We sell kits and spares to people who build model planes, small robot arms and animated props, and we want our own metal-gear micro servo, built for us by a contract factory. Stripped gears are our biggest reason for returns, so the gears must take a full stall. Customers also want to see the gears before they buy, without opening anything. Plan on 500,000 a year, at a factory cost of about $2.50 each, with a few horns and screws in the bag.

At 6 V it has to swing 0.7 kg on a 20 mm arm, in moves of a few seconds, stall at 0.177 N·m, and run unloaded at 667 degrees a second. Travel is 180 degrees for pulses of 500 to 2,500 microseconds. It runs on 4.8 to 6 V, and our control boards can give each servo 1 A. Free play at the output should stay under 3 degrees. It's used in the dry. Keep it under 16 g with its lead, not counting the horns, and under 35 mm tall to the tip of the output.

It must fit what people already own: a 23.2 x 12.7 mm bracket opening with a lead notch at the output end, 2 mm mounting screws 28 mm apart, the 20-tooth, 4.85 mm output spline with an M2.5 screw, and a three-way JR plug on at least 200 mm of lead. The factory is a normal small-electromechanical house: die casting, board assembly, stamping, turning and milling, heading, grinding, gear hobbing down to module 0.3, printing, and moulding in plastic, rubber and metal powder. Motors, wire, springs and hardware come from suppliers nearby.

The designer's answer:

**What the load asks of the motor**

0.7 kg on 20 mm is 0.7 × 9.81 × 0.020 = 0.137 N·m. The structure is sized for stall, 0.177 N·m.

The bracket opening leaves about 10.3 mm between 1.1 mm walls. A brushed motor 10 mm across, 8 mm over its flats and 12 mm long fits. It stalls at 1.32 mN·m and 0.8 A on 6 V, inside the 1 A supply. At 90% a mesh over four meshes, the ratio needed is 0.177 / (0.00132 × 0.656) = 204. If the greased train takes about a quarter of the motor's torque, the motor runs at some 22,700 rpm, and 22,700 / 204 × 6 = 667 degrees a second.

**Fitting 204:1 above the motor**

| Choice | Taken | Alternative, and why it loses |
|---|---|---|
| Stages | Four | Three need 5.9:1 each. At module 0.2 and 5.8 mm centres that is an 8-tooth pinion with a 1.26 mm root, which leaves no wall round a 1.2 mm pin. |
| Axes | Two, with gears stacked alternately | Four gears on axes of their own, in a row with the motor's, span 5.7 + 3 × 5.8 = 23.1 mm; the body is 20.5 mm long inside. |
| Tooth size | Module 0.2, last mesh 0.25 | Module 0.3 could be hobbed in-house, but gives about 10:28 at these centres, or 61:1 over four stages. |
| Output bearing | Reamed bore in the case | A ball bearing adds cost, and the bore's pressure is low (below). |
| Position sensor | Potentiometer on the output axis | A magnet and sensor chip cost more for the same job. |

The meshes are 10:47, 12:46, 14:44 and 10:36. Gears 1 and 3 turn on a fixed pin. Gear 2 turns on a thin shaft that hangs from the output and runs down to the potentiometer, so feedback comes from the output itself.

From the bottom, the stack is board at 6 mm, potentiometer at 9.6 to 12.8, deck to 15.9, gears to 24.1, tower to 26.8 and spline to 31.1.

**Teeth for a full stall**

The last mesh carries 0.177 / 0.0045 = 39 N over a 2.6 mm face. With a form factor of 0.35, the pinion's root sees 39 / (2.6 × 0.25 × 0.35) = 173 MPa. That pinion is hard-drawn phosphor bronze, which yields near 500 MPa; the others carry less and are brass.

The wheels are 420 stainless, moulded from metal powder. Stamping loses: a tooth gap is about 0.3 mm wide in plate 1 mm thick or more, too slender for a punch. A 0.3% scatter in shrinkage moves a 9.6 mm wheel's flanks by 0.015 mm radially, which takes about 0.011 mm of the 0.03 mm backlash allowance.

Each of pinions 1 to 3 has a stub of turned-down teeth that presses into a matching socket in its wheel, so teeth, not friction, carry the torque. The bore is relieved under the wheel, where the press would otherwise close it on the shaft. The output gear grips its shaft by a rolled knurl, which isn't in the model yet.

**Holding the shafts in plastic**

At stall on a 20 mm arm, the mesh and the horn together push 42 × 6.5 / 9.4 + 8.9 × 16 / 9.4 = 44 N into the tower's bearing, with levers taken from the sensor shaft's lower bearing. That is 44 / (4.9 × 2.5) = 3.6 MPa. The pressure is low, but ABS isn't a bearing plastic, so its wear under a greased brass journal is to be tested.

The gear pin's upper end carries 42 × 7.5 / 9.9 = 32 N on 1.2 × 1.6 mm, or 17 MPa, so its boss is braced by ribs. The pin bends at 32 × 2.4 / 0.17 = 450 MPa, which calls for a hardened needle roller.

Free play depends on where these holes lie. The moulded pin seats are the datums, and the other seats are reamed from them within a 0.04 mm zone. Running fits have 0.03 mm of play.

A lug on the output gear meets two ribs in the tower at 100 degrees each way, 10 beyond the commanded travel.

**Materials and processes at 500,000 a year**

| Pieces | Material | Process and what it asks |
|---|---|---|
| Top case, middle case, cover | Clear blue ABS | Moulded: 0.5° draft from the lower seam, walls mostly 1.1 mm; bearing seats reamed |
| Three wheels, output gear | Stainless 420 | Metal injection moulded; sockets broached, output bore reamed; output gear then to be hardened |
| Motor pinion, pinions 1 and 2 | Brass C360 | Turned from drawn pinion wire, reamed |
| Pinion 3 | Phosphor bronze, to change to hardened steel | Same; the steel is hardened after |
| Output shaft | Brass C360 | Turned, tapped, spline broached |
| Sensor shaft | Stainless 420 | Headed, hardened, ground |
| Four horns | Acetal | Moulded |
| Board | FR4 | Etched and reflowed in panels |
| Label | PET film | Die-cut, self-adhesive |

The output shaft's neck is 3.8 mm round a 2.5 mm thread, and twists at 177 / 8.8 = 20 MPa.

**Bought parts and wiring**

Motor, potentiometer, gear pin, screws and plugged lead are bought. The board solders straight to the potentiometer's three legs, so no wires run between them. Two thin wires loop under it to the motor. The flat lead leaves through a notch at the lower seam, where a ridge squeezes its 1.2 mm cores by 0.25 mm.

**Building it, and opening it again**

1. Press the pinions onto motor and wheels, and the output shaft into its gear. That press closes the seat for the sensor shaft, so the seat is reamed afterwards.
2. Press the gear pin into the deck. Fit motor and potentiometer from below.
3. From above, add gear 1, the sensor shaft (turned until its flat drops into the potentiometer), gear 2, gear 3 and the output, which presses onto the sensor shaft.
4. Grease, and fit the top case. From below, add the wired board, the cover and four long screws, then stick on the label.

Once the label is peeled off the seams, the screws come out for regreasing or a new lead. The output is pressed on over gear 3, so a worn train means a new servo.

**Against the brief**

| Target | Verdict |
|---|---|
| 0.7 kg at 20 mm, for seconds | To be tested. It is 77% of stall and heats the winding with 0.62² × 7.5 = 2.9 W. About a third of it should hold continuously. The longest horn's last hole is 16.8 mm out, so a 20 mm arm is the user's own. |
| 0.177 N·m stall; gears survive | Root stresses allow it; torque and wear to be tested. Any drag that is dry friction, not grease, stays at stall: a full quarter would leave 0.75 × 0.177 = 0.133 N·m, and call for a stronger motor, up to 1 A. Last-mesh flanks are estimated at 1,250 MPa, and this bronze dents from about 850, so they bed in, and wear if stalled often. Pinion 3 must therefore change to hardened steel, and the output gear must be hardened too. |
| 667°/s | To be tested; rests on the assumed drag |
| 180° travel on the given pulses | Mechanism met, stops at ±100°; firmware to be written and tested. At stall the lug bears on its rib with 44 / (1.2 × 1.1) = 33 MPa, close to what ABS takes even without a blow at speed, so the stops need a test too, and a taller lug in a taller tower if they dent |
| 4.8 to 6 V, 1 A | Met at stall, 0.8 A on 6 V. A hard reversal could draw more, so the firmware must brake the motor before it reverses; to be tested |
| Free play under 3° | To be tested; estimated at 1.6 to 2° |
| Dry use | Met; plain seams, no seals |
| Under 16 g | About 14 g: case 3, motor 3.5, lead and plug 2, gears 2, output 2.2, rest 1.6; to be weighed |
| Under 35 mm | Met, 31.3 mm with the end play taken up |
| Bracket opening | Met by the sizes, 22.7 x 12.6 mm with the label, and the lead leaves at the output end. Just 0.1 mm is left across the width, so moulding must hold it |
| Mounting screws, spline, plug | Met: holes 2.1 mm at 28 mm, 20 teeth at 4.85 mm with M2.5, JR three-way |
| 200 mm of lead | Met, about 250 mm with the plug |
| Gears visible | Met, clear case |
| Horns and screws in the bag | Met: four horns, a horn screw and two mounting screws |
| 500,000 a year | Moulding, heading and bar turning suit it; tool capacity to be planned |
| $2.50 | Not costed; quotes for the bought parts, wheels and pinions are needed first. The plain bearings, potentiometer, moulded wheels and wire-drawn pinions serve it. |

Two more weak spots remain open. Only the firmware keeps a jammed servo from cooking its motor, and 6 × 0.8 = 4.8 W in so small a case is a burn and fire risk. After 5 s on end above a quarter of full drive, longer than a loaded move, the firmware, once written, must cut the drive to that quarter. The jammed motor then takes 0.25 × 0.8 = 0.2 A and, switched fast enough to keep the current smooth, heats with 0.2² × 7.5 = 0.3 W. Full drive comes back once the servo calls for less than a quarter, as it does when told to back off. A heavy load will sink when the drive drops. Hard pushes with short rests between them restart the count, so before release a test must show that a servo stays safe on its own at 6 V, both jammed and pushed again and again. A hung controller or shorted transistor would get past the firmware, so the board must also gain a resettable fuse that trips on a jam. And a link in a horn's innermost hole, 4.8 mm out, loads the output sideways with 37 N at stall, four times the 20 mm case, which about doubles the load on the tower's bearing, to 92 / (4.9 × 2.5) = 7.5 MPa. The wear test must cover this; if the bore gives, it needs an acetal bush, or the horns lose that hole.

design.py (build123d, millimetres) builds the pieces and their assembly, and ends with product, the parts list, where each made piece names the folder of its shop programs. Its other words: bodies: what moves as one, the first standing still; joins: how the copies of a body hold; joints: a tree, each at 0 in the pose drawn; couples: gears, screws, belts and cables; cables: drawn only; order: each copy with the way it comes from, and how far; show: about six seconds of the product at work; beside: lies by the product; in_place: wound, tied or threaded where it sits; yearly: how many are made in a year; spec: the ratings, loads, sizes and flows of such a product; drives: what moves each axis; tools: tool points with their payload; tolerances: datums, sizes and fits that matter, by piece. Part 1 of 2:

FILE: design.py
"""Micro servo: a brushed motor, four metal spur stages and a potentiometer in a clear three-piece case."""

import math
from typing import NamedTuple

from build123d import *


# Case, in clear ABS. It is widest at the lower seam, and narrows from there with its draft.
CASE_L, CASE_W, CORNER_R, EDGE_R, INSIDE_R = 22.7, 12.5, 0.5, 0.15, 0.3
WALL, ROOF, RIB, DRAFT = 1.1, 1.1, 1.1, 0.5
SEAM_Z, DECK_Z, SHOULDER_Z, TOWER_Z = 5.0, 15.9, 22.7, 26.8
TOWER_D, TOWER_WALL, LOBE_D, LOBE_BLEND = 11.7, 0.95, 6.0, 0.6
DIMPLE_X, DIMPLE_D, DIMPLE_DEEP = 0.8, 1.5, 0.3
FIELD_X, FIELD_L, FIELD_W, FIELD_DEEP = -7.1, 6.0, 9.6, 0.1
TAB_SPAN, TAB_T, TAB_RIM, TAB_POCKET = 32.4, 2.4, 1.0, 1.2
TAB_PITCH, TAB_HOLE_D, TAB_SLOT = 28.0, 2.1, 1.1
LABEL_X, LABEL_Z, LABEL_L, LABEL_H, LABEL_T, LABEL_R = 1.1, 10.7, 17.2, 13.2, 0.1, 0.2
LEAD_IN, BREAK = 0.2, 0.1  # chamfers

# Fits, on the diameter: moulded seats, reamed bearings, and press fits in metal and in plastic
FIT, RUN, PRESS, PLASTIC_PRESS = 0.1, 0.03, 0.02, 0.04

# Case screws, and the lips that locate the three pieces: two on the deck, snug in the top case, and a tongue on each long wall of the cover
SCREW_PITCH = (19.8, 9.6)
SCREW_D, SCREW_L, SCREW_HEAD_D, SCREW_HEAD_H, SCREW_THREAD_L, SCREW_LEAD = 1.0, 20.0, 1.8, 0.65, 5.0, 0.35
SCREW_Z, HEAD_SEAT_D, SCREW_HOLE_D, PILOT_D = 0.8, SCREW_HEAD_D + FIT, SCREW_D + FIT, 0.85
POST_D, LIP_T, LIP_H, LIP_PLAY, LIP_GAP = 2.7, 1.1, 0.9, 0.01, (-3.6, 7.4)
TONGUE_L, TONGUE_T, TONGUE_H = 16.0, 0.45, 0.6

# The three shafts stand in a row
CENTRES, MOTOR_CENTRES = 5.8, 5.7
OUTPUT_X = 5.3
PIN_X = OUTPUT_X - CENTRES
MOTOR_X = PIN_X - MOTOR_CENTRES
TRAVEL, STOP_ANGLE = 90, 100
PIN_SEAT_BAND, SEAT_ZONE = 0.04, 0.04  # the moulded pin seats, plus or minus; the position of the reamed seats to them


class Teeth(NamedTuple):
    """Involute teeth of 20 degrees; the first is centred on +X."""

    module: float
    count: int
    shift: float
    backlash: float
    angle: float = 20

    @property
    def tip_d(self):
        return self.module * (self.count + 2 + 2 * self.shift)

    @property
    def root_d(self):
        return self.module * (self.count - 2.5 + 2 * self.shift)

    @property
    def base_d(self):
        return self.module * self.count * math.cos(math.radians(self.angle))

    @property
    def half_pitch(self):
        return 180 / self.count

    def half_tooth(self, d):
        """The angle from a tooth's middle to its flank, on the circle of diameter d."""
        a, b = math.radians(self.angle), math.acos(min(self.base_d / d, 1))
        thick = math.pi / 2 + 2 * self.shift * math.tan(a) - self.backlash / self.module
        return math.degrees(thick / self.count + math.tan(a) - a - math.tan(b) + b)


# Gear train, 204:1. The pinions are brass, but for the last, which bears the most and is hard-drawn phosphor bronze.
# Teeth this fine have no hob here: the pinions come from drawn pinion wire, and the wheels are moulded in metal and sintered
PINION_PLAY, WHEEL_PLAY = 0.005, 0.025
MOTOR_TEETH, FIRST_TEETH = Teeth(0.2, 10, 0.4, PINION_PLAY), Teeth(0.2, 47, -0.4, WHEEL_PLAY)
FIRST_PINION_TEETH, SECOND_TEETH = Teeth(0.2, 12, 0.3, PINION_PLAY), Teeth(0.2, 46, -0.3, WHEEL_PLAY)
SECOND_PINION_TEETH, THIRD_TEETH = Teeth(0.2, 14, 0.3, PINION_PLAY), Teeth(0.2, 44, -0.3, WHEEL_PLAY)
FINAL_TEETH, OUTPUT_TEETH = Teeth(0.25, 10, 0.4, PINION_PLAY), Teeth(0.25, 36, -0.2, WHEEL_PLAY)


class Gear(NamedTuple):
    """A compound gear: a wheel, pressed on the turned-down teeth of its pinion. The bore is relieved under the wheel, where the press closes it."""

    x: float
    z: float
    wheel: Teeth
    wheel_t: float
    pinion: Teeth
    length: float
    stub_d: float
    bore: float
    relief_d: float


PIN_D, PIN_L, PIN_Z, PIN_BOSS_D, PIN_PRESS, PIN_END_ROOM = 1.2, 11.8, 14.1, 2.8, 0.02, 0.25
SENSOR_BORE, END_PLAY, OUTPUT_END_PLAY, WHEEL_ROOM_D = 1.5, 0.05, 0.2, 10.0
GEAR_1 = Gear(PIN_X, 16.1, FIRST_TEETH, 1.0, FIRST_PINION_TEETH, 3.35, 2.6, PIN_D + RUN, 1.3)
GEAR_2 = Gear(OUTPUT_X, 17.9, SECOND_TEETH, 1.1, SECOND_PINION_TEETH, 3.25, 3.0, SENSOR_BORE, 1.6)
GEAR_3 = Gear(PIN_X, 19.5, THIRD_TEETH, 1.5, FINAL_TEETH, 4.6, 2.8, PIN_D + RUN, 1.3)
MOTOR_PINION_Z, MOTOR_PINION_L, MOTOR_PINION_BORE = 15.9, 2.3, 0.985  # an s6 press fit on the 1 mm shaft

# Output. The spline is the 20-tooth micro servo spline, 4.85 across, tapped M2.5 for the horn screw.
SPLINE_D, SPLINE_ROOT_D, SPLINE_TEETH = 4.85, 4.2, 20
OUTPUT_Z, OUTPUT_GEAR_T, SPLINE_TOP = 21.3, 2.6, 31.1
SEAT_D, OUTPUT_GEAR_BORE, BEARING_BOSS_D = 3.65, 3.6, 6.5
BEARING_D = 4.9
JOURNAL_D, JOURNAL_TOP, NECK_D, NECK_Z, SPLINE_Z, SPLINE_CHAMFER = BEARING_D - RUN, 27.2, 3.8, (27.6, 28.0), 28.4, 0.45
HORN_THREAD, HORN_PITCH, HORN_TAP_DRILL, HORN_THREAD_L, HORN_DRILL_L = 2.5, 0.45, 2.05, 3.8, 5.0
LUG, LUG_R, STOP_T = (1.2, 1.6, 1.4), 4.0, 1.2
DRILL_POINT = 118

# Motor, size M10, hanging under the deck
MOTOR_D, MOTOR_FLATS, MOTOR_L, MOTOR_CAP_L, MOTOR_SHAFT_D, MOTOR_SHAFT_L = 10.0, 8.0, 12.0, 1.2, 1.0, 3.4
MOTOR_NOSE_D, MOTOR_NOSE_L, MOTOR_TAIL_L, MOTOR_TAG_Y, MOTOR_TAG = 4.0, 0.8, 0.6, 3.7, (1.2, 0.3, 1.2)
MOTOR_Z, PARTITION_Z, PARTITION_T = DECK_Z - ROOF, 7.5, 1.2

# Potentiometer and board
POT_Z, POT_T, POT_W, POT_ENDS, POT_CORNER = 9.6, 3.2, 9.6, (-6.2, 4.7), 2.2
POT_LUG, POT_LUG_TOP, POT_ROTOR_D, POT_HUB_D, POT_RIB_Y = (3.0, 0.9), 15.7, 7.0, 3.0, 2.6
CRUSH_RIB_R, CRUSH = 0.25, 0.1
POT_LEG_X, POT_LEG_PITCH, POT_LEG, POT_LEG_SHOULDER, POT_LEG_HOLE = -0.7, 2.5, (0.25, 0.5), 1.2, 0.8
POT_TRACK_R, POT_COLLECTOR_R, POT_STRIP_T = 2.75, 1.9, 0.25
BOARD_Z, BOARD_T, BOARD_ENDS, BOARD_W, BOARD_CORNER = 6.0, 0.8, (-2.0, 10.0), 10.0, 2.3
BOARD_RIB_X, BOARD_RIB_Y = (0.4, 7.2), 4.2
LEAD_PAD_X, LEAD_PAD_PITCH, MOTOR_PAD_X, MOTOR_PAD_Y = 8.2, 1.4, 3.7, 3.75

# Sensor shaft. It stands in a post on the deck, where its collar takes the output's thrust. Gear 2 turns on it above the collar,
# the output shaft is pressed on its top, and a flat at its foot turns the potentiometer
SENSOR_D, SENSOR_SEAT_L, SENSOR_PILOT_D, SENSOR_PILOT_L = SENSOR_BORE - RUN, 2.7, 1.2, 3.3
SENSOR_SEAT_D, SENSOR_L = SENSOR_D - PRESS, OUTPUT_Z + SENSOR_SEAT_L - POT_Z
SENSOR_FLAT_Y, SENSOR_FLAT_L, SENSOR_TIP_D, SENSOR_TIP_L = 0.5, 3.6, 0.9, 0.5
COLLAR_D, COLLAR_T, THRUST_POST_D, THRUST_POST_FLAT = 3.0, 0.5, 3.8, 0.55
COLLAR_Z = GEAR_2.z - END_PLAY - COLLAR_T

# Lead and plug: a JR servo plug, three sockets at 2.54 pitch for 0.64 square pins
CORE_D, WIRE_D = 1.2, 0.7
LEAD_Z = SEAM_Z - CORE_D / 2
GRIP_RIDGE, LEAD_SQUEEZE = 0.5, 0.25
PLUG_L, PLUG_W, PLUG_T, PLUG_GRIP_L, PLUG_STEP, PLUG_KEY, PLUG_PITCH = 14.0, 7.9, 2.7, 5.5, 0.12, 0.45, 2.54
PLUG_CELL, PLUG_NOSE, PLUG_MOUTH, LATCH_X, WINDOW_X = 1.7, 0.7, 1.0, (6.2, 8.6), 10.6
CONTACT, CONTACT_WALL, CONTACT_BOX_L, CONTACT_L = 1.6, 0.2, 4.6, 11.0
TIE_D = 1.5

# Horns, packed loose with the servo. Their sockets are a push fit on the spline.
HUB_D, HUB_H, ARM_T, HORN_SOCKET, HORN_DRAFT = 6.8, 4.4, 1.5, 2.7, 1
HORN_SCREW_HOLE, HORN_HEAD_D, HORN_HEAD_DEEP = 2.7, 4.8, 0.7
ARM_TIP_D, ARM_HOLE_D, ARM_FIRST, ARM_PITCH, LONG_ARM_HOLES, ARM_HOLES, SHORT_ARM_HOLES = 3.8, 1.0, 4.8, 2.0, 7, 6, 2
DOUBLE_ROOT_D, CROSS_ROOT_D = 5.2, 6.6
DISC_D, DISC_ROWS, DISC_SIDE_R, DISC_STEP = 24.0, (8.0, 10.2), 9.4, 20
EJECTOR_D, EJECTOR_R, EJECTOR_DEEP = 4.0, 7.6, 0.05

UP = (Align.CENTER, Align.CENTER, Align.MIN)
DOWN = (Align.CENTER, Align.CENTER, Align.MAX)


def level(z):
    return Plane.XY.offset(z)


def polar(r, degrees):
    return r * math.cos(math.radians(degrees)), r * math.sin(math.radians(degrees))


def lean(z):
    """How far the draft has drawn the case's walls in at height z."""
    return abs(z - SEAM_Z) * math.tan(math.radians(DRAFT))


def drill_point(d):
    return d / 2 / math.tan(math.radians(DRILL_POINT / 2))


def case_outline(z, length=None):
    with BuildSketch(mode=Mode.PRIVATE) as outline:
        RectangleRounded(length or CASE_L - 2 * lean(z), CASE_W - 2 * lean(z), CORNER_R - lean(z))
    return outline.sketch


def room_outline(z, inset=0):
    """The inside of the walls at height z, with a screw post in each corner."""
    with BuildSketch(mode=Mode.PRIVATE) as outline:
        Rectangle(CASE_L - 2 * (WALL + lean(z) + inset), CASE_W - 2 * (WALL + lean(z) + inset))
        with GridLocations(*SCREW_PITCH, 2, 2):
            Circle(POST_D / 2 + inset, mode=Mode.SUBTRACT)
    return outline.sketch


def case_room(mouth, end, inset=0):
    """The room inside the walls between two heights, with a rounded end."""
    with BuildPart(mode=Mode.PRIVATE) as room:
        with BuildSketch(level(mouth)):
            add(room_outline(mouth, inset))
        extrude(amount=end - mouth, taper=DRAFT)
        fillet(room.edges() - room.faces().sort_by_distance((0, 0, mouth))[0].edges(), INSIDE_R)
    return room.part


def tongues(play=0):
    """The cover's two tongues, on the inner half of its long walls; with play, the rebates that take them."""
    with BuildPart(mode=Mode.PRIVATE) as pair:
        with BuildSketch(level(SEAM_Z)):
            with GridLocations(1, CASE_W - 2 * WALL + TONGUE_T, 1, 2):
                Rectangle(TONGUE_L + play, TONGUE_T + play)
        extrude(amount=TONGUE_H + play)
        if not play:
            chamfer(pair.edges().group_by(Axis.Z)[-1], BREAK)
    return pair.part


def tower_outline(inset=0):
    """The tower and its lobe, blended where they meet."""
    far, near = TOWER_D / 2 + LOBE_BLEND, LOBE_D / 2 + LOBE_BLEND
    x, y = polar(near, math.degrees(math.acos((near**2 + CENTRES**2 - far**2) / (2 * near * CENTRES))))
    with BuildSketch(mode=Mode.PRIVATE) as outline:
        Polygon((PIN_X, 0), (PIN_X + x, -y), (OUTPUT_X, 0), (PIN_X + x, y), align=None)
        with Locations((PIN_X + x, y), (PIN_X + x, -y)):
            Circle(LOBE_BLEND + inset, mode=Mode.SUBTRACT)
        with Locations((OUTPUT_X, 0)):
            Circle(TOWER_D / 2 - inset)
        with Locations((PIN_X, 0)):
            Circle(LOBE_D / 2 - inset)
    return outline.sketch


def serrated(tip_d, root_d):
    """The spline's section: right-angled grooves round a circle, with a tooth on +X."""
    with BuildSketch(mode=Mode.PRIVATE) as outline:
        Circle(tip_d / 2)
        with PolarLocations(root_d / 2, SPLINE_TEETH, start_angle=180 / SPLINE_TEETH):
            Polygon((0, 0), (SPLINE_CHAMFER, -SPLINE_CHAMFER), (SPLINE_CHAMFER, SPLINE_CHAMFER), align=None, mode=Mode.SUBTRACT)
    return outline.sketch


def toothed(teeth):
    """A gear's section. Each gap ends in a round root, below the reach of the mating tips."""
    with BuildSketch(mode=Mode.PRIVATE) as outline:
        foot = max(teeth.root_d + teeth.module / 2, teeth.base_d)
        flank = (foot, (2 * foot + teeth.tip_d) / 3, teeth.tip_d)
        with BuildLine():
            for k in range(teeth.count):
                middle = 2 * k * teeth.half_pitch
                rise, fall = ([polar(d / 2, middle + side * teeth.half_tooth(d)) for d in flank] for side in (-1, 1))
                ThreePointArc(rise)
                ThreePointArc(rise[-1], polar(teeth.tip_d / 2, middle), fall[-1])
                ThreePointArc(fall)
                ThreePointArc(fall[0], polar(teeth.root_d / 2, middle + teeth.half_pitch), polar(foot / 2, middle + 2 * teeth.half_pitch - teeth.half_tooth(foot)))
        make_face()
    return outline.sketch


def turned(profile):
    """The half section of a round piece, from (diameter, z) pairs."""
    with BuildSketch(Plane.XZ, mode=Mode.PRIVATE) as section:
        with BuildLine():
            Polyline([(d / 2, z) for d, z in profile], close=True)
        make_face()
    return section.sketch


# ---------------------------------------------------------------- case


def make_bottom_cover():
    with BuildPart() as cover:
        with BuildSketch(level(SEAM_Z)):
            add(case_outline(SEAM_Z))
        extrude(amount=-SEAM_Z, taper=DRAFT)
        fillet(cover.faces().sort_by(Axis.Z)[0].edges(), EDGE_R)
        add(case_room(SEAM_Z, ROOF), mode=Mode.SUBTRACT)
        with BuildSketch(level(MOTOR_Z - MOTOR_L - LEAD_IN)):
            with Locations((MOTOR_X, 0)):
                add(motor_outline(-BREAK))
        extrude(amount=SEAM_Z, mode=Mode.SUBTRACT)
        add(tongues())

        # Screw holes, with seats for the heads
        with GridLocations(*SCREW_PITCH, 2, 2):
            Cone(SCREW_HOLE_D / 2, (SCREW_HOLE_D + BREAK) / 2, SEAM_Z, align=UP, mode=Mode.SUBTRACT)
            Cylinder(HEAD_SEAT_D / 2, SCREW_Z, align=UP, mode=Mode.SUBTRACT)

        # Notch for the lead, with a ridge that squeezes it against the middle case, and the dimple in the floor
        with Locations((CASE_L / 2, 0, LEAD_Z)):
            Box(3 * WALL, 3 * CORE_D + FIT, CORE_D, mode=Mode.SUBTRACT)
        with Locations(((CASE_L - WALL) / 2, 0, SEAM_Z - CORE_D)):
            Box(GRIP_RIDGE, 3 * CORE_D + FIT, LEAD_SQUEEZE, align=UP)
        Cone(DIMPLE_D / 2, DIMPLE_D / 2 - LEAD_IN, DIMPLE_DEEP, align=UP, mode=Mode.SUBTRACT)

        # Ribs under the board, stepped back above the seam to enter the middle case, and a ring under the motor's tail
        for outer_y, top in (((CASE_W - WALL) / 2, SEAM_Z), (CASE_W / 2 - WALL - FIT, BOARD_Z - FIT)):
            with BuildSketch(level(ROOF)):
                with Locations([(x, side * (BOARD_RIB_Y + outer_y) / 2) for x in BOARD_RIB_X for side in (-1, 1)]):
                    Rectangle(RIB, outer_y - BOARD_RIB_Y)
            extrude(amount=top - ROOF, taper=DRAFT)
        with BuildSketch(level(ROOF)):
            with Locations((MOTOR_X, 0)):
                Circle(MOTOR_NOSE_D / 2)
                Circle(MOTOR_NOSE_D / 2 - RIB, mode=Mode.SUBTRACT)
        extrude(amount=MOTOR_Z - MOTOR_L - MOTOR_TAIL_L - ROOF - FIT)
    return cover.part


def make_middle_case(stock=0):
    """stock: what the mould leaves in the two reamed seats, on the diameter."""
    pot_top = POT_Z + POT_T
    partition_x = MOTOR_X + (MOTOR_FLATS + RUN + PARTITION_T) / 2
    with BuildPart() as case:
        with BuildSketch(level(SEAM_Z)):
            add(case_outline(SEAM_Z))
        extrude(amount=DECK_Z - SEAM_Z, taper=DRAFT)

        # Lips on the deck, round both ends; their rounded tops lead into the top case
        add(case_room(DECK_Z, DECK_Z + LIP_H, LIP_PLAY))
        with BuildSketch(level(DECK_Z)):
            add(room_outline(DECK_Z, LIP_T))
            with Locations((sum(LIP_GAP) / 2, 0)):
                Rectangle(LIP_GAP[1] - LIP_GAP[0], CASE_W)
        extrude(amount=2 * LIP_H, mode=Mode.SUBTRACT)

        add(case_room(SEAM_Z, MOTOR_Z), mode=Mode.SUBTRACT)
        add(tongues(FIT), mode=Mode.SUBTRACT)

        # Motor pocket: a partition against one flat; the long walls and the corner posts cradle the can
        with BuildSketch(level(MOTOR_Z)):
            with Locations((partition_x, 0)):
                Rectangle(PARTITION_T, CASE_W - WALL)
        extrude(amount=PARTITION_Z - MOTOR_Z, taper=DRAFT)
        with BuildSketch(level(SEAM_Z)):
            with Locations((MOTOR_X, 0)):
                Circle((MOTOR_D + RUN) / 2 + lean(MOTOR_Z))
                Rectangle(MOTOR_FLATS + RUN + 2 * lean(MOTOR_Z), MOTOR_D - 2 * LEAD_IN, mode=Mode.INTERSECT)
                Rectangle(MOTOR_D, MOTOR_D, align=(Align.MIN, Align.CENTER), mode=Mode.SUBTRACT)
        extrude(amount=MOTOR_Z - SEAM_Z, taper=DRAFT, mode=Mode.SUBTRACT)

        # Under the deck: ribs that the potentiometer lies on, and the gear pin's boss
        with BuildSketch(level(MOTOR_Z)):
            with Locations([(partition_x, side * POT_RIB_Y) for side in (-1, 1)]):
                Rectangle(CASE_L / 2 - WALL / 2 - partition_x, RIB, align=(Align.MIN, Align.CENTER))
            with Locations((PIN_X, 0)):
                Circle(PIN_BOSS_D / 2)
                Rectangle(PIN_X - partition_x, RIB, align=(Align.MAX, Align.CENTER))
        extrude(amount=pot_top - MOTOR_Z)

        # On the deck: a thrust boss for gear 1, and the post under the sensor shaft's collar, cut back to clear gear 1
        with Locations((PIN_X, 0, DECK_Z)):
            Cylinder(PIN_BOSS_D / 2, GEAR_1.z - END_PLAY - DECK_Z, align=UP)
        with BuildSketch(level(DECK_Z)):
            with Locations((OUTPUT_X, 0)):
                Circle(THRUST_POST_D / 2)
            with Locations((OUTPUT_X - THRUST_POST_FLAT, 0)):
                Rectangle(THRUST_POST_D, THRUST_POST_D, align=(Align.MAX, Align.CENTER), mode=Mode.SUBTRACT)
        extrude(amount=COLLAR_Z - DECK_Z)

        # Seats: the motor's nose is a push fit, the gear pin is pressed, and the sensor shaft runs
        nose_r, pin_r, sensor_r = (MOTOR_NOSE_D - stock) / 2, (PIN_D - PIN_PRESS) / 2, (SENSOR_BORE - stock) / 2
        with Locations((MOTOR_X, 0, MOTOR_Z)):
            Cylinder(nose_r, ROOF, align=UP, mode=Mode.SUBTRACT)
            Cone(MOTOR_NOSE_D / 2 + LEAD_IN, nose_r, LEAD_IN + stock / 2, align=UP, mode=Mode.SUBTRACT)
        for x, r, lead, top, bottom in ((PIN_X, pin_r, BREAK, GEAR_1.z - END_PLAY, PIN_Z), (OUTPUT_X, sensor_r, BREAK + stock / 2, COLLAR_Z, MOTOR_Z)):
            with Locations((x, 0, top)):
                Cylinder(r, top - bottom, align=DOWN, mode=Mode.SUBTRACT)
                Cone(r, r + lead, lead, align=DOWN, mode=Mode.SUBTRACT)

        # Slots for the potentiometer's lugs; a crush rib at each end takes up the play without splitting the deck
        with BuildSketch(level(MOTOR_Z)):
            with Locations([(OUTPUT_X, side * (POT_W - POT_LUG[1]) / 2) for side in (-1, 1)]):
                Rectangle(POT_LUG[0] + 2 * FIT, POT_LUG[1] + FIT)
                with GridLocations(POT_LUG[0] + 2 * (CRUSH_RIB_R - CRUSH), 1, 2, 1):
                    Circle(CRUSH_RIB_R, mode=Mode.SUBTRACT)
        extrude(amount=ROOF, mode=Mode.SUBTRACT)

        # Screw holes, which widen from half way up
        half = (DECK_Z - SEAM_Z) / 2
        mouth_r = SCREW_HOLE_D / 2 + lean(SEAM_Z + half)
        with GridLocations(*SCREW_PITCH, 2, 2):
            with Locations((0, 0, SEAM_Z + half)):
                Cone(SCREW_HOLE_D / 2, mouth_r, half, align=UP, mode=Mode.SUBTRACT)
                Cone(mouth_r, SCREW_HOLE_D / 2, half, align=DOWN, mode=Mode.SUBTRACT)
    return case.part


def make_top_case(stock=0):
    """stock: what the mould leaves in the reamed bearing, on the diameter."""
    shoulder_ceiling, tower_ceiling = SHOULDER_Z - FIELD_DEEP - ROOF, TOWER_Z - ROOF
    bearing_z, pin_seat_z = OUTPUT_Z + OUTPUT_GEAR_T + OUTPUT_END_PLAY, GEAR_3.z + GEAR_3.length + FIT
    with BuildPart() as case:
        with BuildSketch(level(DECK_Z)):
            add(case_outline(DECK_Z))
        extrude(amount=SHOULDER_Z - DECK_Z, taper=DRAFT)
        fillet(case.faces().sort_by(Axis.Z)[-1].edges(), EDGE_R)
        with Locations((FIELD_X, 0, SHOULDER_Z)):
            Box(FIELD_L, FIELD_W, FIELD_DEEP, align=DOWN, mode=Mode.SUBTRACT)

        # Gear tower, with its lobe over the gear pin
        with BuildSketch(level(shoulder_ceiling)):
            add(tower_outline())
        extrude(amount=TOWER_Z - shoulder_ceiling, taper=DRAFT)
        fillet(case.faces().sort_by(Axis.Z)[-1].edges(), EDGE_R)
        with Locations((DIMPLE_X, 0, TOWER_Z)):
            Cone(DIMPLE_D / 2 - LEAD_IN, DIMPLE_D / 2, DIMPLE_DEEP, align=DOWN, mode=Mode.SUBTRACT)

        # Mounting tabs for 2 mm screws, slotted to the tip and cored out from below
        with BuildSketch(level(DECK_Z)):
            add(case_outline(DECK_Z, TAB_SPAN))
        extrude(amount=TAB_T, taper=DRAFT)
        with BuildSketch(level(DECK_Z)):
            for turn in (0, 180):
                with Locations(Rot(Z=turn) * Pos(TAB_PITCH / 2, 0)):
                    Circle(TAB_HOLE_D / 2)
                    Rectangle(TAB_SPAN - TAB_PITCH, TAB_SLOT, align=(Align.MIN, Align.CENTER))
        extrude(amount=TAB_T, mode=Mode.SUBTRACT)
        with BuildSketch(level(DECK_Z)):
            Rectangle(TAB_SPAN - 2 * TAB_RIM, CASE_W - 2 * (TAB_RIM + lean(DECK_Z)))
            Rectangle(CASE_L + 2 * LEAD_IN, CASE_W, mode=Mode.SUBTRACT)
            for turn in (0, 180):
                with Locations(Rot(Z=turn) * Pos(TAB_PITCH / 2, 0)):
                    Circle(TAB_HOLE_D / 2 + TAB_RIM, mode=Mode.SUBTRACT)
                    Rectangle(TAB_SPAN - TAB_PITCH, TAB_SLOT + 2 * TAB_RIM, align=(Align.MIN, Align.CENTER), mode=Mode.SUBTRACT)
        extrude(amount=TAB_POCKET, mode=Mode.SUBTRACT)

        # Gear room
        add(case_room(DECK_Z, shoulder_ceiling), mode=Mode.SUBTRACT)
        with BuildSketch(level(shoulder_ceiling - INSIDE_R)):
            add(tower_outline(TOWER_WALL))
        extrude(amount=tower_ceiling - shoulder_ceiling + INSIDE_R, taper=DRAFT, mode=Mode.SUBTRACT)
        fillet(case.edges().filter_by_position(Axis.Z, tower_ceiling - END_PLAY, tower_ceiling + END_PLAY), INSIDE_R)

        # A shallow hollow in the end wall clears the teeth of gear 2
        with BuildSketch(level(DECK_Z)):
            with Locations((OUTPUT_X, 0)):
                Circle(WHEEL_ROOM_D / 2)
        extrude(amount=shoulder_ceiling - DECK_Z, taper=DRAFT, mode=Mode.SUBTRACT)

        # Two ribs that the output gear's lug meets beyond the ends of the travel, and a T of ribs that braces the gear pin's boss
        reach = (TOWER_D - TOWER_WALL) / 2
        with BuildSketch(level(tower_ceiling)):
            for side in (-1, 1):
                with Locations(Pos(OUTPUT_X, 0) * Rot(Z=side * STOP_ANGLE) * Pos(reach / 2, side * (LUG[1] + STOP_T) / 2)):
                    Rectangle(reach, STOP_T)
            with Locations((OUTPUT_X, 0)):
                Circle(reach, mode=Mode.INTERSECT)
            with Locations((PIN_X, 0)):
                Rectangle(RIB, LOBE_D - TOWER_WALL)
                Rectangle(CENTRES, RIB, align=(Align.MIN, Align.CENTER))
        extrude(amount=pin_seat_z - tower_ceiling)

        # Output bearing, whose end face holds the output gear down, and the gear pin's upper seat, a push fit
        for x, boss_d, bore_d, lead, bottom, top in (
            (OUTPUT_X, BEARING_BOSS_D, BEARING_D - stock, LEAD_IN + stock / 2, bearing_z, TOWER_Z),
            (PIN_X, PIN_BOSS_D, PIN_D, BREAK, pin_seat_z, PIN_Z + PIN_L + PIN_END_ROOM),
        ):
            with Locations((x, 0, bottom)):
                Cylinder(boss_d / 2, tower_ceiling - bottom, align=UP)
                Cylinder(bore_d / 2, top - bottom, align=UP, mode=Mode.SUBTRACT)
                Cone(bore_d / 2 + lead, bore_d / 2, lead, align=UP, mode=Mode.SUBTRACT)

        # Pilots in which the screws form their threads
        with GridLocations(*SCREW_PITCH, 2, 2):
            with Locations((0, 0, DECK_Z)):
                Cone(SCREW_HOLE_D / 2 + END_PLAY, PILOT_D / 2, SCREW_LEAD, align=UP, mode=Mode.SUBTRACT)
                Cylinder(PILOT_D / 2, shoulder_ceiling - DECK_Z, align=UP, mode=Mode.SUBTRACT)
    return case.part


def make_label():
    with BuildPart() as label:
        with BuildSketch():
            RectangleRounded(LABEL_L, LABEL_H, LABEL_R)
        extrude(amount=LABEL_T)
    return label.part


# ---------------------------------------------------------------- gear train


def pinion_blank(gear):
    tip = gear.pinion.tip_d
    return [(gear.stub_d - 2 * BREAK, 0), (gear.stub_d, BREAK), (gear.stub_d, gear.wheel_t), (tip, gear.wheel_t), (tip, gear.length)]


def stub_socket(gear):
    """The splined hole in a wheel: tight on the tips of its pinion's stub, snug on the flanks and clear of the roots."""
    with BuildSketch(mode=Mode.PRIVATE) as socket:
        add(toothed(gear.pinion), rotation=gear.pinion.half_pitch)
        Circle((gear.stub_d - PRESS) / 2, mode=Mode.INTERSECT)
        Circle(gear.pinion.base_d / 2 + RUN / 2)
    return socket.sketch


def socket_mouth(gear):
    """The lead-in on the socket's teeth."""
    r = (gear.stub_d - PRESS - RUN) / 2
    return Pos(Z=gear.wheel_t) * Cone(r - LEAD_IN, r, LEAD_IN, align=DOWN, mode=Mode.PRIVATE)


def compound_pinion(gear):
    relief = gear.wheel_t + LEAD_IN
    bore = [(gear.bore, gear.length), (gear.bore, relief + drill_point(gear.relief_d - gear.bore)), (gear.relief_d, relief), (gear.relief_d, BREAK), (gear.relief_d + 2 * BREAK, 0)]
    with BuildPart() as pinion:
        revolve(turned([*pinion_blank(gear), *bore]), Axis.Z)
        extrude(toothed(gear.pinion), gear.length, dir=(0, 0, 1), mode=Mode.INTERSECT)
    return pinion.part


def compound_wheel(gear):
    with BuildPart() as wheel:
        with BuildSketch():
            add(toothed(gear.wheel))
            add(stub_socket(gear), mode=Mode.SUBTRACT)
        extrude(amount=gear.wheel_t)
        add(socket_mouth(gear), mode=Mode.SUBTRACT)
    return wheel.part


def make_first_wheel():
    return compound_wheel(GEAR_1)


def make_first_pinion():
    return compound_pinion(GEAR_1)


def make_second_wheel():
    return compound_wheel(GEAR_2)


def make_second_pinion():
    return compound_pinion(GEAR_2)


def make_third_wheel():
    return compound_wheel(GEAR_3)


def make_third_pinion():
    return compound_pinion(GEAR_3)


def make_motor_pinion():
    with BuildPart() as pinion:
        with BuildSketch():
            add(toothed(MOTOR_TEETH))
            Circle(MOTOR_PINION_BORE / 2, mode=Mode.SUBTRACT)
        extrude(amount=MOTOR_PINION_L)
    return pinion.part


def make_output_gear():
    with BuildPart() as gear:
        with BuildSketch():
            add(toothed(OUTPUT_TEETH))
            Circle(OUTPUT_GEAR_BORE / 2, mode=Mode.SUBTRACT)
        extrude(amount=OUTPUT_GEAR_T)
        chamfer(gear.faces().sort_by(Axis.Z)[-1].inner_wires()[0].edges(), LEAD_IN)
        with Locations((LUG_R, 0, OUTPUT_GEAR_T)):
            Box(*LUG, align=UP)
    return gear.part


def output_blank():
    """The output shaft's outside, from the gear seat up to the spline's tip."""
    gear_top = OUTPUT_Z + OUTPUT_GEAR_T
    return [(d, z - OUTPUT_Z) for d, z in (
        (SEAT_D - 2 * LEAD_IN, OUTPUT_Z), (SEAT_D, OUTPUT_Z + LEAD_IN), (SEAT_D, gear_top), (JOURNAL_D, gear_top),
        (JOURNAL_D, JOURNAL_TOP), (NECK_D, NECK_Z[0]), (NECK_D, NECK_Z[1]), (SPLINE_D, SPLINE_Z),
        (SPLINE_D, SPLINE_TOP - SPLINE_CHAMFER), (SPLINE_D - 2 * SPLINE_CHAMFER, SPLINE_TOP))]


def make_output_shaft():
    top = SPLINE_TOP - OUTPUT_Z
    with BuildPart() as shaft:
        sensor_seat = [
            (0, SENSOR_PILOT_L + drill_point(SENSOR_PILOT_D)), (SENSOR_PILOT_D, SENSOR_PILOT_L), (SENSOR_PILOT_D, SENSOR_SEAT_L),
            (SENSOR_SEAT_D, SENSOR_SEAT_L), (SENSOR_SEAT_D, LEAD_IN), (SENSOR_SEAT_D + 2 * LEAD_IN, 0)]
        tapped_hole = [
            (HORN_THREAD + 2 * BREAK, top), (HORN_THREAD, top - BREAK), (HORN_THREAD, top - HORN_THREAD_L), (HORN_TAP_DRILL, top - HORN_THREAD_L),
            (HORN_TAP_DRILL, top - HORN_DRILL_L), (0, top - HORN_DRILL_L - drill_point(HORN_TAP_DRILL))]
        revolve(turned([*sensor_seat, *output_blank(), *tapped_hole]), Axis.Z)
        with BuildSketch(level(top)):
            Circle(BEARING_BOSS_D / 2)
            add(serrated(SPLINE_D + BREAK / 2, SPLINE_ROOT_D), mode=Mode.SUBTRACT)
        extrude(amount=NECK_Z[1] - SPLINE_TOP, mode=Mode.SUBTRACT)
    return shaft.part


def sensor_blank():
    """The sensor shaft's outside, from its pointed foot up."""
    collar = COLLAR_Z - POT_Z
    return [
        (SENSOR_TIP_D, 0), (SENSOR_D, SENSOR_TIP_L), (SENSOR_D, collar), (COLLAR_D, collar), (COLLAR_D, collar + COLLAR_T), (SENSOR_D, collar + COLLAR_T),
        (SENSOR_D, SENSOR_L - LEAD_IN), (SENSOR_D - BREAK, SENSOR_L)]


def make_sensor_shaft():
    with BuildPart() as shaft:
        revolve(turned([(0, 0), *sensor_blank(), (0, SENSOR_L)]), Axis.Z)
        with Locations((0, SENSOR_FLAT_Y)):
            Box(SENSOR_D, SENSOR_D, SENSOR_FLAT_L, align=(Align.CENTER, Align.MIN, Align.MIN), mode=Mode.SUBTRACT)
    return shaft.part


def make_board():
    with BuildPart() as board:
        with BuildSketch():
            Polygon(*board_outline(), align=None)
            with Locations([(POT_LEG_X, k * POT_LEG_PITCH) for k in (-1, 0, 1)]):
                Circle(POT_LEG_HOLE / 2, mode=Mode.SUBTRACT)
        extrude(amount=BOARD_T)
    return board.part


def board_outline():
    (left, right), half = BOARD_ENDS, BOARD_W / 2
    return [(left, -half), (right - BOARD_CORNER, -half), (right, BOARD_CORNER - half), (right, half - BOARD_CORNER), (right - BOARD_CORNER, half), (left, half)]


# ---------------------------------------------------------------- horns


def arm(holes, root_d):
    """A tapered arm along +X with its row of link holes."""
    reach = ARM_FIRST + (holes - 1) * ARM_PITCH
    with BuildSketch(mode=Mode.PRIVATE) as outline:
        slope = math.degrees(math.acos((root_d - ARM_TIP_D) / 2 / reach))
        (x0, y0), (x1, y1) = polar(root_d / 2, slope), polar(ARM_TIP_D / 2, slope)
        with BuildLine():
            Polyline((reach + x1, y1), (x0, y0), (x0, -y0), (reach + x1, -y1))
            ThreePointArc((reach + x1, -y1), (reach + ARM_TIP_D / 2, 0), (reach + x1, y1))
        make_face()
        with Locations([(ARM_FIRST + k * ARM_PITCH, 0) for k in range(holes)]):
            Circle(ARM_HOLE_D / 2, mode=Mode.SUBTRACT)
    return outline.sketch


def horn(plate, marks=()):
    """A plate with the splined hub that all four horns share, socket up, and the places of its ejector marks."""
    with BuildPart() as piece:
        extrude(plate, ARM_T, dir=(0, 0, 1))
        for x, y in marks:
            with Locations((x, y, ARM_T)):
                Cylinder(EJECTOR_D / 2, EJECTOR_DEEP, align=DOWN, mode=Mode.SUBTRACT)
        with BuildSketch():
            Circle(HUB_D / 2)
        extrude(amount=HUB_H, taper=HORN_DRAFT)
        with BuildSketch(level(HUB_H)):
            add(serrated(SPLINE_D - PLASTIC_PRESS, SPLINE_ROOT_D - PLASTIC_PRESS))
        extrude(amount=-HORN_SOCKET, mode=Mode.SUBTRACT)
        with Locations((0, 0, HUB_H)):
            Cone(SPLINE_ROOT_D / 2 - BREAK, SPLINE_D / 2 + BREAK, 2 * LEAD_IN, align=DOWN, mode=Mode.SUBTRACT)
        Cylinder(HORN_SCREW_HOLE / 2, HUB_H, align=UP, mode=Mode.SUBTRACT)
        Cylinder(HORN_HEAD_D / 2, HORN_HEAD_DEEP, align=UP, mode=Mode.SUBTRACT)
    return piece.part


def make_single_horn():
    return horn(arm(LONG_ARM_HOLES, CROSS_ROOT_D))


def make_double_horn():
    with BuildSketch() as plate:
        with PolarLocations(0, 2):
            add(arm(ARM_HOLES, DOUBLE_ROOT_D))
    return horn(plate.sketch)


def make_cross_horn():
    with BuildSketch() as plate:
        add(arm(LONG_ARM_HOLES, CROSS_ROOT_D))
        add(arm(ARM_HOLES, CROSS_ROOT_D), rotation=180)
        with PolarLocations(0, 2, start_angle=90):
            add(arm(SHORT_ARM_HOLES, ARM_TIP_D))
    return horn(plate.sketch)


def make_disc_horn():
    with BuildSketch() as plate:
        Circle(DISC_D / 2)
        rows = [(r, 90) for r in DISC_ROWS] + [(DISC_SIDE_R, 0)]
        with Locations([polar(r, middle + half + k * DISC_STEP) for r, middle in rows for half in (0, 180) for k in (-1, 0, 1)]):
            Circle(ARM_HOLE_D / 2, mode=Mode.SUBTRACT)
    return horn(plate.sketch, [polar(EJECTOR_R, 45 + 90 * k) for k in range(4)])


# ---------------------------------------------------------------- bought parts


def motor_outline(inset=0):
    with BuildSketch(mode=Mode.PRIVATE) as outline:
        Circle(MOTOR_D / 2 - inset)
        Rectangle(MOTOR_FLATS - 2 * inset, MOTOR_D, mode=Mode.INTERSECT)
    return outline.sketch


CAN_WALL, ARMATURE_D, ARMATURE_Z, COMMUTATOR_D = 0.4, 6.2, (-8.2, -1.6), 2.0


def make_motor_can():
    with BuildPart() as can:
        extrude(motor_outline(), MOTOR_L - MOTOR_CAP_L, dir=(0, 0, -1))
        fillet(can.faces().sort_by(Axis.Z)[-1].edges(), CAN_WALL)
        Cylinder(MOTOR_NOSE_D / 2, MOTOR_NOSE_L, align=UP)
        chamfer(can.faces().sort_by(Axis.Z)[-1].edges(), BREAK)
        with Locations((0, 0, -2 * CAN_WALL)):
            Cylinder(ARMATURE_D / 2 + LEAD_IN, MOTOR_L, align=DOWN, mode=Mode.SUBTRACT)
        Hole((MOTOR_SHAFT_D + END_PLAY) / 2)
    return can.part


def make_motor_cap():
    with BuildPart() as cap:
        extrude(motor_outline(), MOTOR_CAP_L, dir=(0, 0, 1))
        Cylinder(MOTOR_NOSE_D / 2, MOTOR_TAIL_L, align=DOWN)
        with GridLocations(1, 2 * MOTOR_TAG_Y, 1, 2):
            Box(*MOTOR_TAG, align=DOWN)
        Cylinder((MOTOR_SHAFT_D + END_PLAY) / 2, MOTOR_CAP_L, align=UP, mode=Mode.SUBTRACT)
    return cap.part


def make_motor_rotor():
    low, high = ARMATURE_Z
    tail, shoulder = END_PLAY - MOTOR_L, MOTOR_CAP_L + END_PLAY - MOTOR_L
    with BuildPart() as rotor:
        revolve(turned([
            (0, tail), (MOTOR_SHAFT_D, tail), (MOTOR_SHAFT_D, shoulder), (COMMUTATOR_D, shoulder), (COMMUTATOR_D, low), (ARMATURE_D, low), (ARMATURE_D, high),
            (COMMUTATOR_D, high), (COMMUTATOR_D, -2 * CAN_WALL - END_PLAY), (MOTOR_SHAFT_D, -2 * CAN_WALL - END_PLAY),
            (MOTOR_SHAFT_D, MOTOR_SHAFT_L - BREAK), (MOTOR_SHAFT_D - 2 * BREAK, MOTOR_SHAFT_L), (0, MOTOR_SHAFT_L)]), Axis.Z)
        with Locations((0, 0, low)):
            with PolarLocations(ARMATURE_D / 2, 3):
                Box(ARMATURE_D / 2, 2 * CAN_WALL, high - low, align=UP, mode=Mode.SUBTRACT)
    return rotor.part


def make_pot_body():
    left, right = POT_ENDS
    with BuildPart() as body:
        with BuildSketch() as plan:
            with Locations(((left + right) / 2, 0)):
                Rectangle(right - left, POT_W)
            chamfer(plan.vertices().group_by(Axis.X)[-1], POT_CORNER)
        extrude(amount=POT_T)
        with Locations([(0, side * (POT_W - POT_LUG[1]) / 2, POT_T) for side in (-1, 1)]):
            Box(*POT_LUG, POT_LUG_TOP - POT_Z - POT_T, align=UP)
        chamfer(body.edges().group_by(Axis.Z)[-1].filter_by(Axis.Y), LEAD_IN)
        with Locations((0, 0, POT_T)):
            CounterBoreHole(POT_HUB_D / 2 + END_PLAY, POT_ROTOR_D / 2 + END_PLAY, POT_T / 2, POT_T)
        add([make_pot_track(), make_pot_collector()], mode=Mode.SUBTRACT)
    return body.part


def make_pot_rotor():
    disc, top = POT_T / 2 + END_PLAY, POT_T - LEAD_IN
    with BuildPart() as rotor:
        revolve(turned([(0, 0), (POT_HUB_D, 0), (POT_HUB_D, disc), (POT_ROTOR_D, disc), (POT_ROTOR_D, top), (0, top)]), Axis.Z)
        # The D-hole clears the shaft's round, and grips it between the flat and the side opposite
        with BuildSketch():
            Circle(SENSOR_BORE / 2)
            with Locations((0, SENSOR_FLAT_Y - PLASTIC_PRESS)):
                Rectangle(POT_HUB_D, POT_HUB_D, align=(Align.CENTER, Align.MIN), mode=Mode.SUBTRACT)
        extrude(amount=top, mode=Mode.SUBTRACT)
        with Locations((0, 0, top)):
            Cone(SENSOR_TIP_D / 2 - BREAK, SENSOR_D / 2 + 2 * LEAD_IN, SENSOR_TIP_L + LEAD_IN, align=DOWN, mode=Mode.SUBTRACT)
    return rotor.part


def pot_strip(r, legs, gap=0):
    """A ring under the wiper, open by gap, with its tails and the legs, whose shoulders stand on the board."""
    (thick, wide), top, x = POT_LEG, POT_T / 2 + END_PLAY, POT_LEG_X - OUTPUT_X
    with BuildPart() as strip:
        with BuildSketch(level(top)):
            Circle(r + wide / 2)
            with Locations([(0, y) for y in legs]):
                Rectangle(-x, wide, align=(Align.MAX, Align.CENTER))
            Circle(r - wide / 2, mode=Mode.SUBTRACT)
            if gap:
                Rectangle(-x, gap, align=(Align.MAX, Align.CENTER), mode=Mode.SUBTRACT)
        extrude(amount=-POT_STRIP_T)
        with Locations([(x, y, top) for y in legs]):
            Box(thick, wide, POT_Z + top - BOARD_Z + BOARD_T / 2, align=DOWN)
        with Locations([(x, y, 0) for y in legs]):
            Box(thick, POT_LEG_SHOULDER, POT_Z - BOARD_Z - BOARD_T, align=DOWN)
    return strip.part


def make_pot_track():
    return pot_strip(POT_TRACK_R, (-POT_LEG_PITCH, POT_LEG_PITCH), 2 * POT_LEG_PITCH - POT_LEG[1])


def make_pot_collector():
    return pot_strip(POT_COLLECTOR_R, (0,))


def make_gear_pin():
    with BuildPart() as pin:
        Cylinder(PIN_D / 2, PIN_L, align=UP)
        chamfer(pin.edges().filter_by(GeomType.CIRCLE), PIN_D / 10)
    return pin.part


def make_screw(d, length, head_d, head_h, point, washer_d=0):
    """A pan head screw with a cross recess, and a washer under the head if it has one; its shank points to -Z."""
    with BuildPart() as screw:
        revolve(turned([(0, head_h), (head_d, head_h), (head_d, 0), (d, 0), (d, point - length), (max(d - 2 * point, d / 5), -length), (0, -length)]), Axis.Z)
        fillet(screw.faces().sort_by(Axis.Z)[-1].edges(), head_h / 2)
        if washer_d:
            Cylinder(washer_d / 2, head_h / 4, align=UP)
        with BuildSketch(Plane.XZ) as wing:
            Polygon((-0.3 * head_d, head_h), (-0.1 * head_d, head_h / 5), (0.1 * head_d, head_h / 5), (0.3 * head_d, head_h), align=None)
        for turn in (0, 90):
            extrude(wing.sketch.rotate(Axis.Z, turn), head_d / 14, both=True, mode=Mode.SUBTRACT)
    return screw.part

def make_plug_housing():
    """Along +X from the wire end, with the latch side up."""
    cells = [k * PLUG_PITCH for k in (-1, 0, 1)]
    with BuildPart() as housing:
        with BuildSketch(Plane.YZ):
            Rectangle(PLUG_W, PLUG_T)
        extrude(amount=PLUG_GRIP_L)
        with BuildSketch(Plane.YZ.offset(PLUG_GRIP_L)) as blade:
            Rectangle(PLUG_W - 2 * PLUG_STEP, PLUG_T - 2 * PLUG_STEP)
            chamfer(blade.vertices().group_by(Axis.Y)[0], PLUG_KEY)
        extrude(amount=PLUG_L - PLUG_GRIP_L)
        for side, length in ((PLUG_CELL, PLUG_L - PLUG_NOSE), (PLUG_MOUTH, PLUG_L)):
            with BuildSketch(Plane.YZ):
                with Locations([(y, 0) for y in cells]):
                    Rectangle(side, side)
            extrude(amount=length, mode=Mode.SUBTRACT)

        # A window over each contact, with the latch tongue standing in it
        root, tip = LATCH_X
        with BuildSketch(level(PLUG_CELL / 2)):
            with Locations([(root, y) for y in cells]):
                Rectangle(WINDOW_X - root, PLUG_CELL + LEAD_IN, align=(Align.MIN, Align.CENTER))
                Rectangle(tip - root, PLUG_CELL - 2 * LEAD_IN, align=(Align.MIN, Align.CENTER), mode=Mode.SUBTRACT)
        extrude(amount=PLUG_T, mode=Mode.SUBTRACT)
    return housing.part


def make_plug_contact():
    """Along -X from its tip back: the socket box, then the open crimp barrel."""
    with BuildPart() as contact:
        with BuildSketch(Plane.YZ):
            Rectangle(CONTACT, PLUG_CELL)
            Rectangle(CONTACT - 2 * CONTACT_WALL, PLUG_CELL - 2 * CONTACT_WALL, mode=Mode.SUBTRACT)
        extrude(amount=-CONTACT_L)
        with Locations((-CONTACT_BOX_L, 0, 0)):
            Box(CONTACT_L, CONTACT, PLUG_CELL, align=(Align.MAX, Align.CENTER, Align.MIN), mode=Mode.SUBTRACT)
    return contact.part


# The lead is folded into a hank in a plane that leans back from the notch. Places in it are (along, up, back).
HANK_TURN, HANK_LEAN = -19, 16
HANK = Pos(CASE_L / 2, 0, LEAD_Z) * Rot(Z=HANK_TURN) * Rot(X=-HANK_LEAN)


def in_hank(along, up, back):
    return (HANK * Pos(along, back, up)).position


# The orange core's way, and how far the ribbon is twisted to its left there
HANK_WAY = [
    (5.5, 3.9, -1.5, 0), (8, 7.4, -2, -5), (8.5, 10.8, -2.5, -5), (8.2, 15, -3, 0), (7.4, 19.2, -3, 10), (6, 22.9, -3, 25), (3.6, 25.7, -2.5, 25),
    (0.9, 28, -2, 25), (-2.5, 30.5, -2, 40), (-5.5, 33.4, -1.5, 45), (-6.9, 35.9, 0, 40), (-6, 37, 1.5, 10), (-3.3, 36.2, 2, -10), (0, 33.2, 1, 0),
    (2.9, 30.3, 1, 0), (5.6, 27.6, 1, 0), (10.7, 24.6, 1, -10), (14.9, 21.8, 1, -10), (16.4, 19.3, 0.5, 0), (15.8, 17.4, 0, 10), (13.7, 16.6, 0, 15),
    (11.3, 17.6, 0.5, 15), (9.3, 20, 1, 10), (7.3, 23.3, 1, 0), (4.5, 26.8, 0.5, 0), (-0.6, 31.6, 0, 20), (-3.6, 35, -1, 30), (-4.3, 37.3, -2, 25),
    (-3.2, 38.5, -4, 0), (-0.5, 36.7, -5, -30), (2, 32.9, -4, -25), (3.8, 29.3, -3, 0), (6.5, 25.3, -2.5, 10), (10.2, 22.9, -2.5, 15),
    (14.3, 20.2, -2.5, 30), (16.7, 17.7, -2.5, 35), (17.2, 15.3, -2, 20), (15.7, 13.9, -1.5, 0), (13.1, 14.4, -1, 0), (10.3, 16.5, 0, 10),
    (7.9, 19.5, 1, 10), (5.9, 23.3, 3, 10), (3.4, 26.2, 5, 10), (-0.6, 29.8, 8, 0), (-4.3, 33.3, 10, 0), (-4.6, 35.8, 8, 0), (-2, 35.4, 5.5, 0),
    (4.3, 28.5, 4.7, 0), (11.2, 22.6, 4.2, -30), (15.9, 18.6, 4, -65), (19, 16, 3.5, -85)]
PLUG_AT, PLUG_TURN = (30.1, 5.6, -5.3), -36
FAN = ((25, 11.6, -2), (24.1, 10.1, -2), (23.2, 8.6, -2))
TIE_WAY = [
    (-4, 29.5, 2), (-2.9, 26.6, 2), (-1.6, 23.4, 1.5), (0.4, 21.8, 3), (1.2, 23.6, 5), (2.2, 25, 8), (4.5, 27.8, 9.6), (5.9, 29.4, 5), (5.4, 29.7, -2),
    (4.4, 28.6, -4.8), (2.6, 26.4, -4.1), (1, 24.8, -1.5), (-0.2, 23.4, -1), (-1.4, 22.8, -2.5), (-0.2, 23.6, -4.8), (2.6, 25, -5.6), (6.3, 26.4, -5.6)]
PLUG_PLACE = HANK * Pos(PLUG_AT[0], PLUG_AT[2], PLUG_AT[1]) * Rot(X=90) * Rot(Z=PLUG_TURN)


def make_twist_tie():
    with BuildPart() as tie:
        with BuildLine():
            way = Spline([(along, back, up) for along, up, back in TIE_WAY])
        with BuildSketch(Plane(way @ 0, z_dir=way % 0)):
            Circle(TIE_D / 2)
        sweep()
    return tie.part


def cable(d, finish, points):
    """A wire on the case, through its points in order."""
    points = [Vector(p) for p in points]
    ways = [((points[min(k + 1, len(points) - 1)] - p).normalized() if k < len(points) - 1 else Vector()) + ((p - points[k - 1]).normalized() if k else Vector()) for k, p in enumerate(points)]
    return {"d": d, "finish": finish, "through": [["case", tuple(p), tuple(w.normalized())] for p, w in zip(points, ways)]}


def lead_core(k):
    """Core k of the flat lead (orange, red, brown), from its pad to its contact."""
    y = (k - 1) * CORE_D
    points = [(LEAD_PAD_X - 1, (k - 1) * LEAD_PAD_PITCH, BOARD_Z - CORE_D / 2), (CASE_L / 2 - WALL, y, LEAD_Z), (CASE_L / 2, y, LEAD_Z), (CASE_L / 2 + 2, y, LEAD_Z + 1)]
    for before, (along, up, back, twist), after in zip([HANK_WAY[0], *HANK_WAY], HANK_WAY, [*HANK_WAY[1:], FAN[0]]):
        left = math.degrees(math.atan2(after[1] - before[1], after[0] - before[0])) + 90
        deep, aside = polar(k * CORE_D, twist)
        du, dv = polar(aside, left)
        points.append(in_hank(along + du, up + dv, back + deep))
    ends = [(PLUG_PLACE * Pos(x, (1 - k) * PLUG_PITCH)).position for x in (-1, PLUG_L - PLUG_NOSE - CONTACT_L + 1)]
    return [*points, in_hank(*FAN[k]), *ends]


def motor_wire(bows, side):
    tag_z = MOTOR_Z - MOTOR_L - MOTOR_TAG[2] + WIRE_D / 2
    return [(MOTOR_PAD_X, side * MOTOR_PAD_Y, BOARD_Z - WIRE_D / 2), *bows, (MOTOR_X + 2.5, side * MOTOR_TAG_Y, tag_z), (MOTOR_X + MOTOR_TAG[0] / 2, side * MOTOR_TAG_Y, tag_z)]


# Screws packed loose: diameter, length, the head's diameter and height, the point's length, and the washer's diameter
HORN_SCREW, MOUNT_SCREW = (HORN_THREAD, 4.0, 4.5, 1.7, 0.3, 0), (2.0, 8.0, 3.4, 1.6, 1.6, 4.6)


def lying(x, y, heading, screw):
    d, length, head_d, _, point, washer_d = screw
    rim_d = max(head_d, washer_d)
    tilt = math.degrees(math.atan2((rim_d - d) / 2, length - point))
    return Pos(x, y, rim_d / 2 * math.cos(math.radians(tilt))) * Rot(Z=heading) * Rot(Y=-90 + tilt)


if __name__ == "__main__":
    case_screw = make_screw(SCREW_D, SCREW_L, SCREW_HEAD_D, SCREW_HEAD_H, 0.4)
    mount_screw, contact = make_screw(*MOUNT_SCREW), make_plug_contact()
    assembly = Compound(children=[
        Location() * make_middle_case(),  # Middle case-1
        Location() * make_top_case(),  # Top case-1
        Location() * make_bottom_cover(),  # Bottom cover-1
        *[Pos(place.position.X, place.position.Y, SCREW_Z) * Rot(X=180) * case_screw for place in GridLocations(*SCREW_PITCH, 2, 2)],  # Case screw
        Location((LABEL_X, lean(LABEL_Z) - CASE_W / 2, LABEL_Z), (90 - DRAFT, 0, 0)) * make_label(),  # Label-1
        Location((MOTOR_X, 0, MOTOR_Z)) * make_motor_can(),  # Motor can-1
        Location((MOTOR_X, 0, MOTOR_Z - MOTOR_L)) * make_motor_cap(),  # Motor end cap-1
        Location((MOTOR_X, 0, MOTOR_Z)) * make_motor_rotor(),  # Motor rotor-1
        Location((MOTOR_X, 0, MOTOR_PINION_Z)) * make_motor_pinion(),  # Motor pinion-1
        Location((PIN_X, 0, PIN_Z)) * make_gear_pin(),  # Gear pin-1
        Location((GEAR_1.x, 0, GEAR_1.z)) * make_first_wheel(),  # First wheel-1
        Location((GEAR_1.x, 0, GEAR_1.z), GEAR_1.pinion.half_pitch) * make_first_pinion(),  # First pinion-1
        Location((GEAR_2.x, 0, GEAR_2.z)) * make_second_wheel(),  # Second wheel-1
        Location((GEAR_2.x, 0, GEAR_2.z), GEAR_2.pinion.half_pitch) * make_second_pinion(),  # Second pinion-1
        Location((GEAR_3.x, 0, GEAR_3.z)) * make_third_wheel(),  # Third wheel-1
        Location((GEAR_3.x, 0, GEAR_3.z), GEAR_3.pinion.half_pitch) * make_third_pinion(),  # Third pinion-1
        Location((OUTPUT_X, 0, OUTPUT_Z)) * make_output_gear(),  # Output gear-1
        Location((OUTPUT_X, 0, OUTPUT_Z)) * make_output_shaft(),  # Output shaft-1
        Location((OUTPUT_X, 0, POT_Z)) * make_sensor_shaft(),  # Sensor shaft-1
        Location((OUTPUT_X, 0, POT_Z)) * make_pot_body(),  # Potentiometer body-1
        Location((OUTPUT_X, 0, POT_Z)) * make_pot_rotor(),  # Potentiometer rotor-1
        Location((OUTPUT_X, 0, POT_Z)) * make_pot_track(),  # Potentiometer track-1
        Location((OUTPUT_X, 0, POT_Z)) * make_pot_collector(),  # Potentiometer collector-1
        Location((0, 0, BOARD_Z)) * make_board(),  # Control board-1
        PLUG_PLACE * make_plug_housing(),  # Plug housing-1
        *[PLUG_PLACE * Pos(PLUG_L - PLUG_NOSE, k * PLUG_PITCH) * contact for k in (-1, 0, 1)],  # Plug contact
        HANK * make_twist_tie(),  # Twist tie-1
        Location((-29, 20, 0)) * make_disc_horn(),  # Disc horn-1
        Location((-41, -4, 0), -90) * make_cross_horn(),  # Cross horn-1
        Location((-49, 16, 0), 90) * make_double_horn(),  # Double horn-1
        Location((-34, -29, 0), 180) * make_single_horn(),  # Single horn-1
        lying(-24, 3, 180, HORN_SCREW) * make_screw(*HORN_SCREW),  # Horn screw-1
        *[lying(-27.5, y, 180, MOUNT_SCREW) * mount_screw for y in (-10, -15)],  # Mounting screw
    ])


def copies(name, count):
    return [f"{name}-{k + 1}" for k in range(count)]


def made(folder, material, finish):
    return {"folder": folder, "material": material, "finish": finish}


def spindle(name, x, z):
    return {"name": name, "type": "hinge", "on": "case", "moves": name, "at": [x, 0, z], "axis": [0, 0, 1]}


def pressed(wheel, pinion):
    return [{"put": [wheel]}, {"put": [pinion], "from": [0, 0, 1], "travel": 5}]


def seat_tolerances(z, *seats):
    """A case's drawing: datum A is the upper seam, B the gear pin's seat, C the long side where lip and wall meet. The reamed seats, as (x, diameter), are placed from them."""
    seam, pin_seat, side = [0, (CASE_W - WALL) / 2, DECK_Z], [PIN_X, 0, z], [MOTOR_X, CASE_W / 2 - WALL - lean(DECK_Z), DECK_Z + LIP_H / 3]
    reamed = [{"at": [x, d / 2, z], "size": "H7", "position": SEAT_ZONE} for x, d in seats]
    return {"datums": [seam, pin_seat, side], "features": [{"at": pin_seat, "size": [-PIN_SEAT_BAND, PIN_SEAT_BAND]}, *reamed]}


BLUE, MOTOR, POT, PLUG = "#0a48ff clear", "brushed DC motor M10, 6 V, 0.8 A stall, 30000 rpm", "servo potentiometer 5k, 220 degrees", "JR servo plug, 3-way, 3 A"
LOOSE = ["Disc horn-1", "Cross horn-1", "Double horn-1", "Single horn-1", "Horn screw-1", *copies("Mounting screw", 2)]

product = {
    "name": "Metal gear micro servo",
    "yearly": 500000,
    "pieces": {
        "Top case": made("top_case", "ABS", BLUE),
        "Middle case": made("middle_case", "ABS", BLUE),
        "Bottom cover": made("bottom_cover", "ABS", BLUE),
        "Label": made("label", "PET", "black plastic"),
        "Motor pinion": made("motor_pinion", "brass C360", "brass"),
        "First wheel": made("first_wheel", "stainless steel 420", "stainless steel"),
        "First pinion": made("first_pinion", "brass C360", "brass"),
        "Second wheel": made("second_wheel", "stainless steel 420", "stainless steel"),
        "Second pinion": made("second_pinion", "brass C360", "brass"),
        "Third wheel": made("third_wheel", "stainless steel 420", "stainless steel"),
        "Third pinion": made("third_pinion", "phosphor bronze", "bronze"),
        "Output gear": made("output_gear", "stainless steel 420", "stainless steel"),
        "Output shaft": made("output_shaft", "brass C360", "brass"),
        "Sensor shaft": made("sensor_shaft", "stainless steel 420", "stainless steel"),
        "Control board": made("control_board", "FR4", "green plastic"),
        "Disc horn": made("disc_horn", "acetal (POM)", "black plastic"),
        "Cross horn": made("cross_horn", "acetal (POM)", "black plastic"),
        "Double horn": made("double_horn", "acetal (POM)", "black plastic"),
        "Single horn": made("single_horn", "acetal (POM)", "black plastic"),
        "Case screw": {"bought": "thread-forming pan head screw 1 x 20, cross recess", "material": "steel", "finish": "nickel", "grams": 0.13,
                       "threads": [{"male": True, "d": SCREW_D, "pitch": -SCREW_LEAD, "from": [0, 0, SCREW_THREAD_L - SCREW_L], "to": [0, 0, -SCREW_L]}]},
        "Gear pin": {"bought": "needle roller 1.2 x 11.8, length 0/-0.2", "material": "bearing steel 100Cr6", "finish": "steel", "grams": 0.1},
        "Motor can": {"bought": MOTOR, "material": "steel", "finish": "zinc steel", "grams": 2.2},
        "Motor end cap": {"bought": MOTOR, "material": "PA6", "finish": "black plastic", "grams": 0.2},
        "Motor rotor": {"bought": MOTOR, "material": "steel", "finish": "copper", "grams": 1.1},
        "Potentiometer body": {"bought": POT, "material": "PBT-GF30", "finish": "#5fc46a plastic", "grams": 0.4},
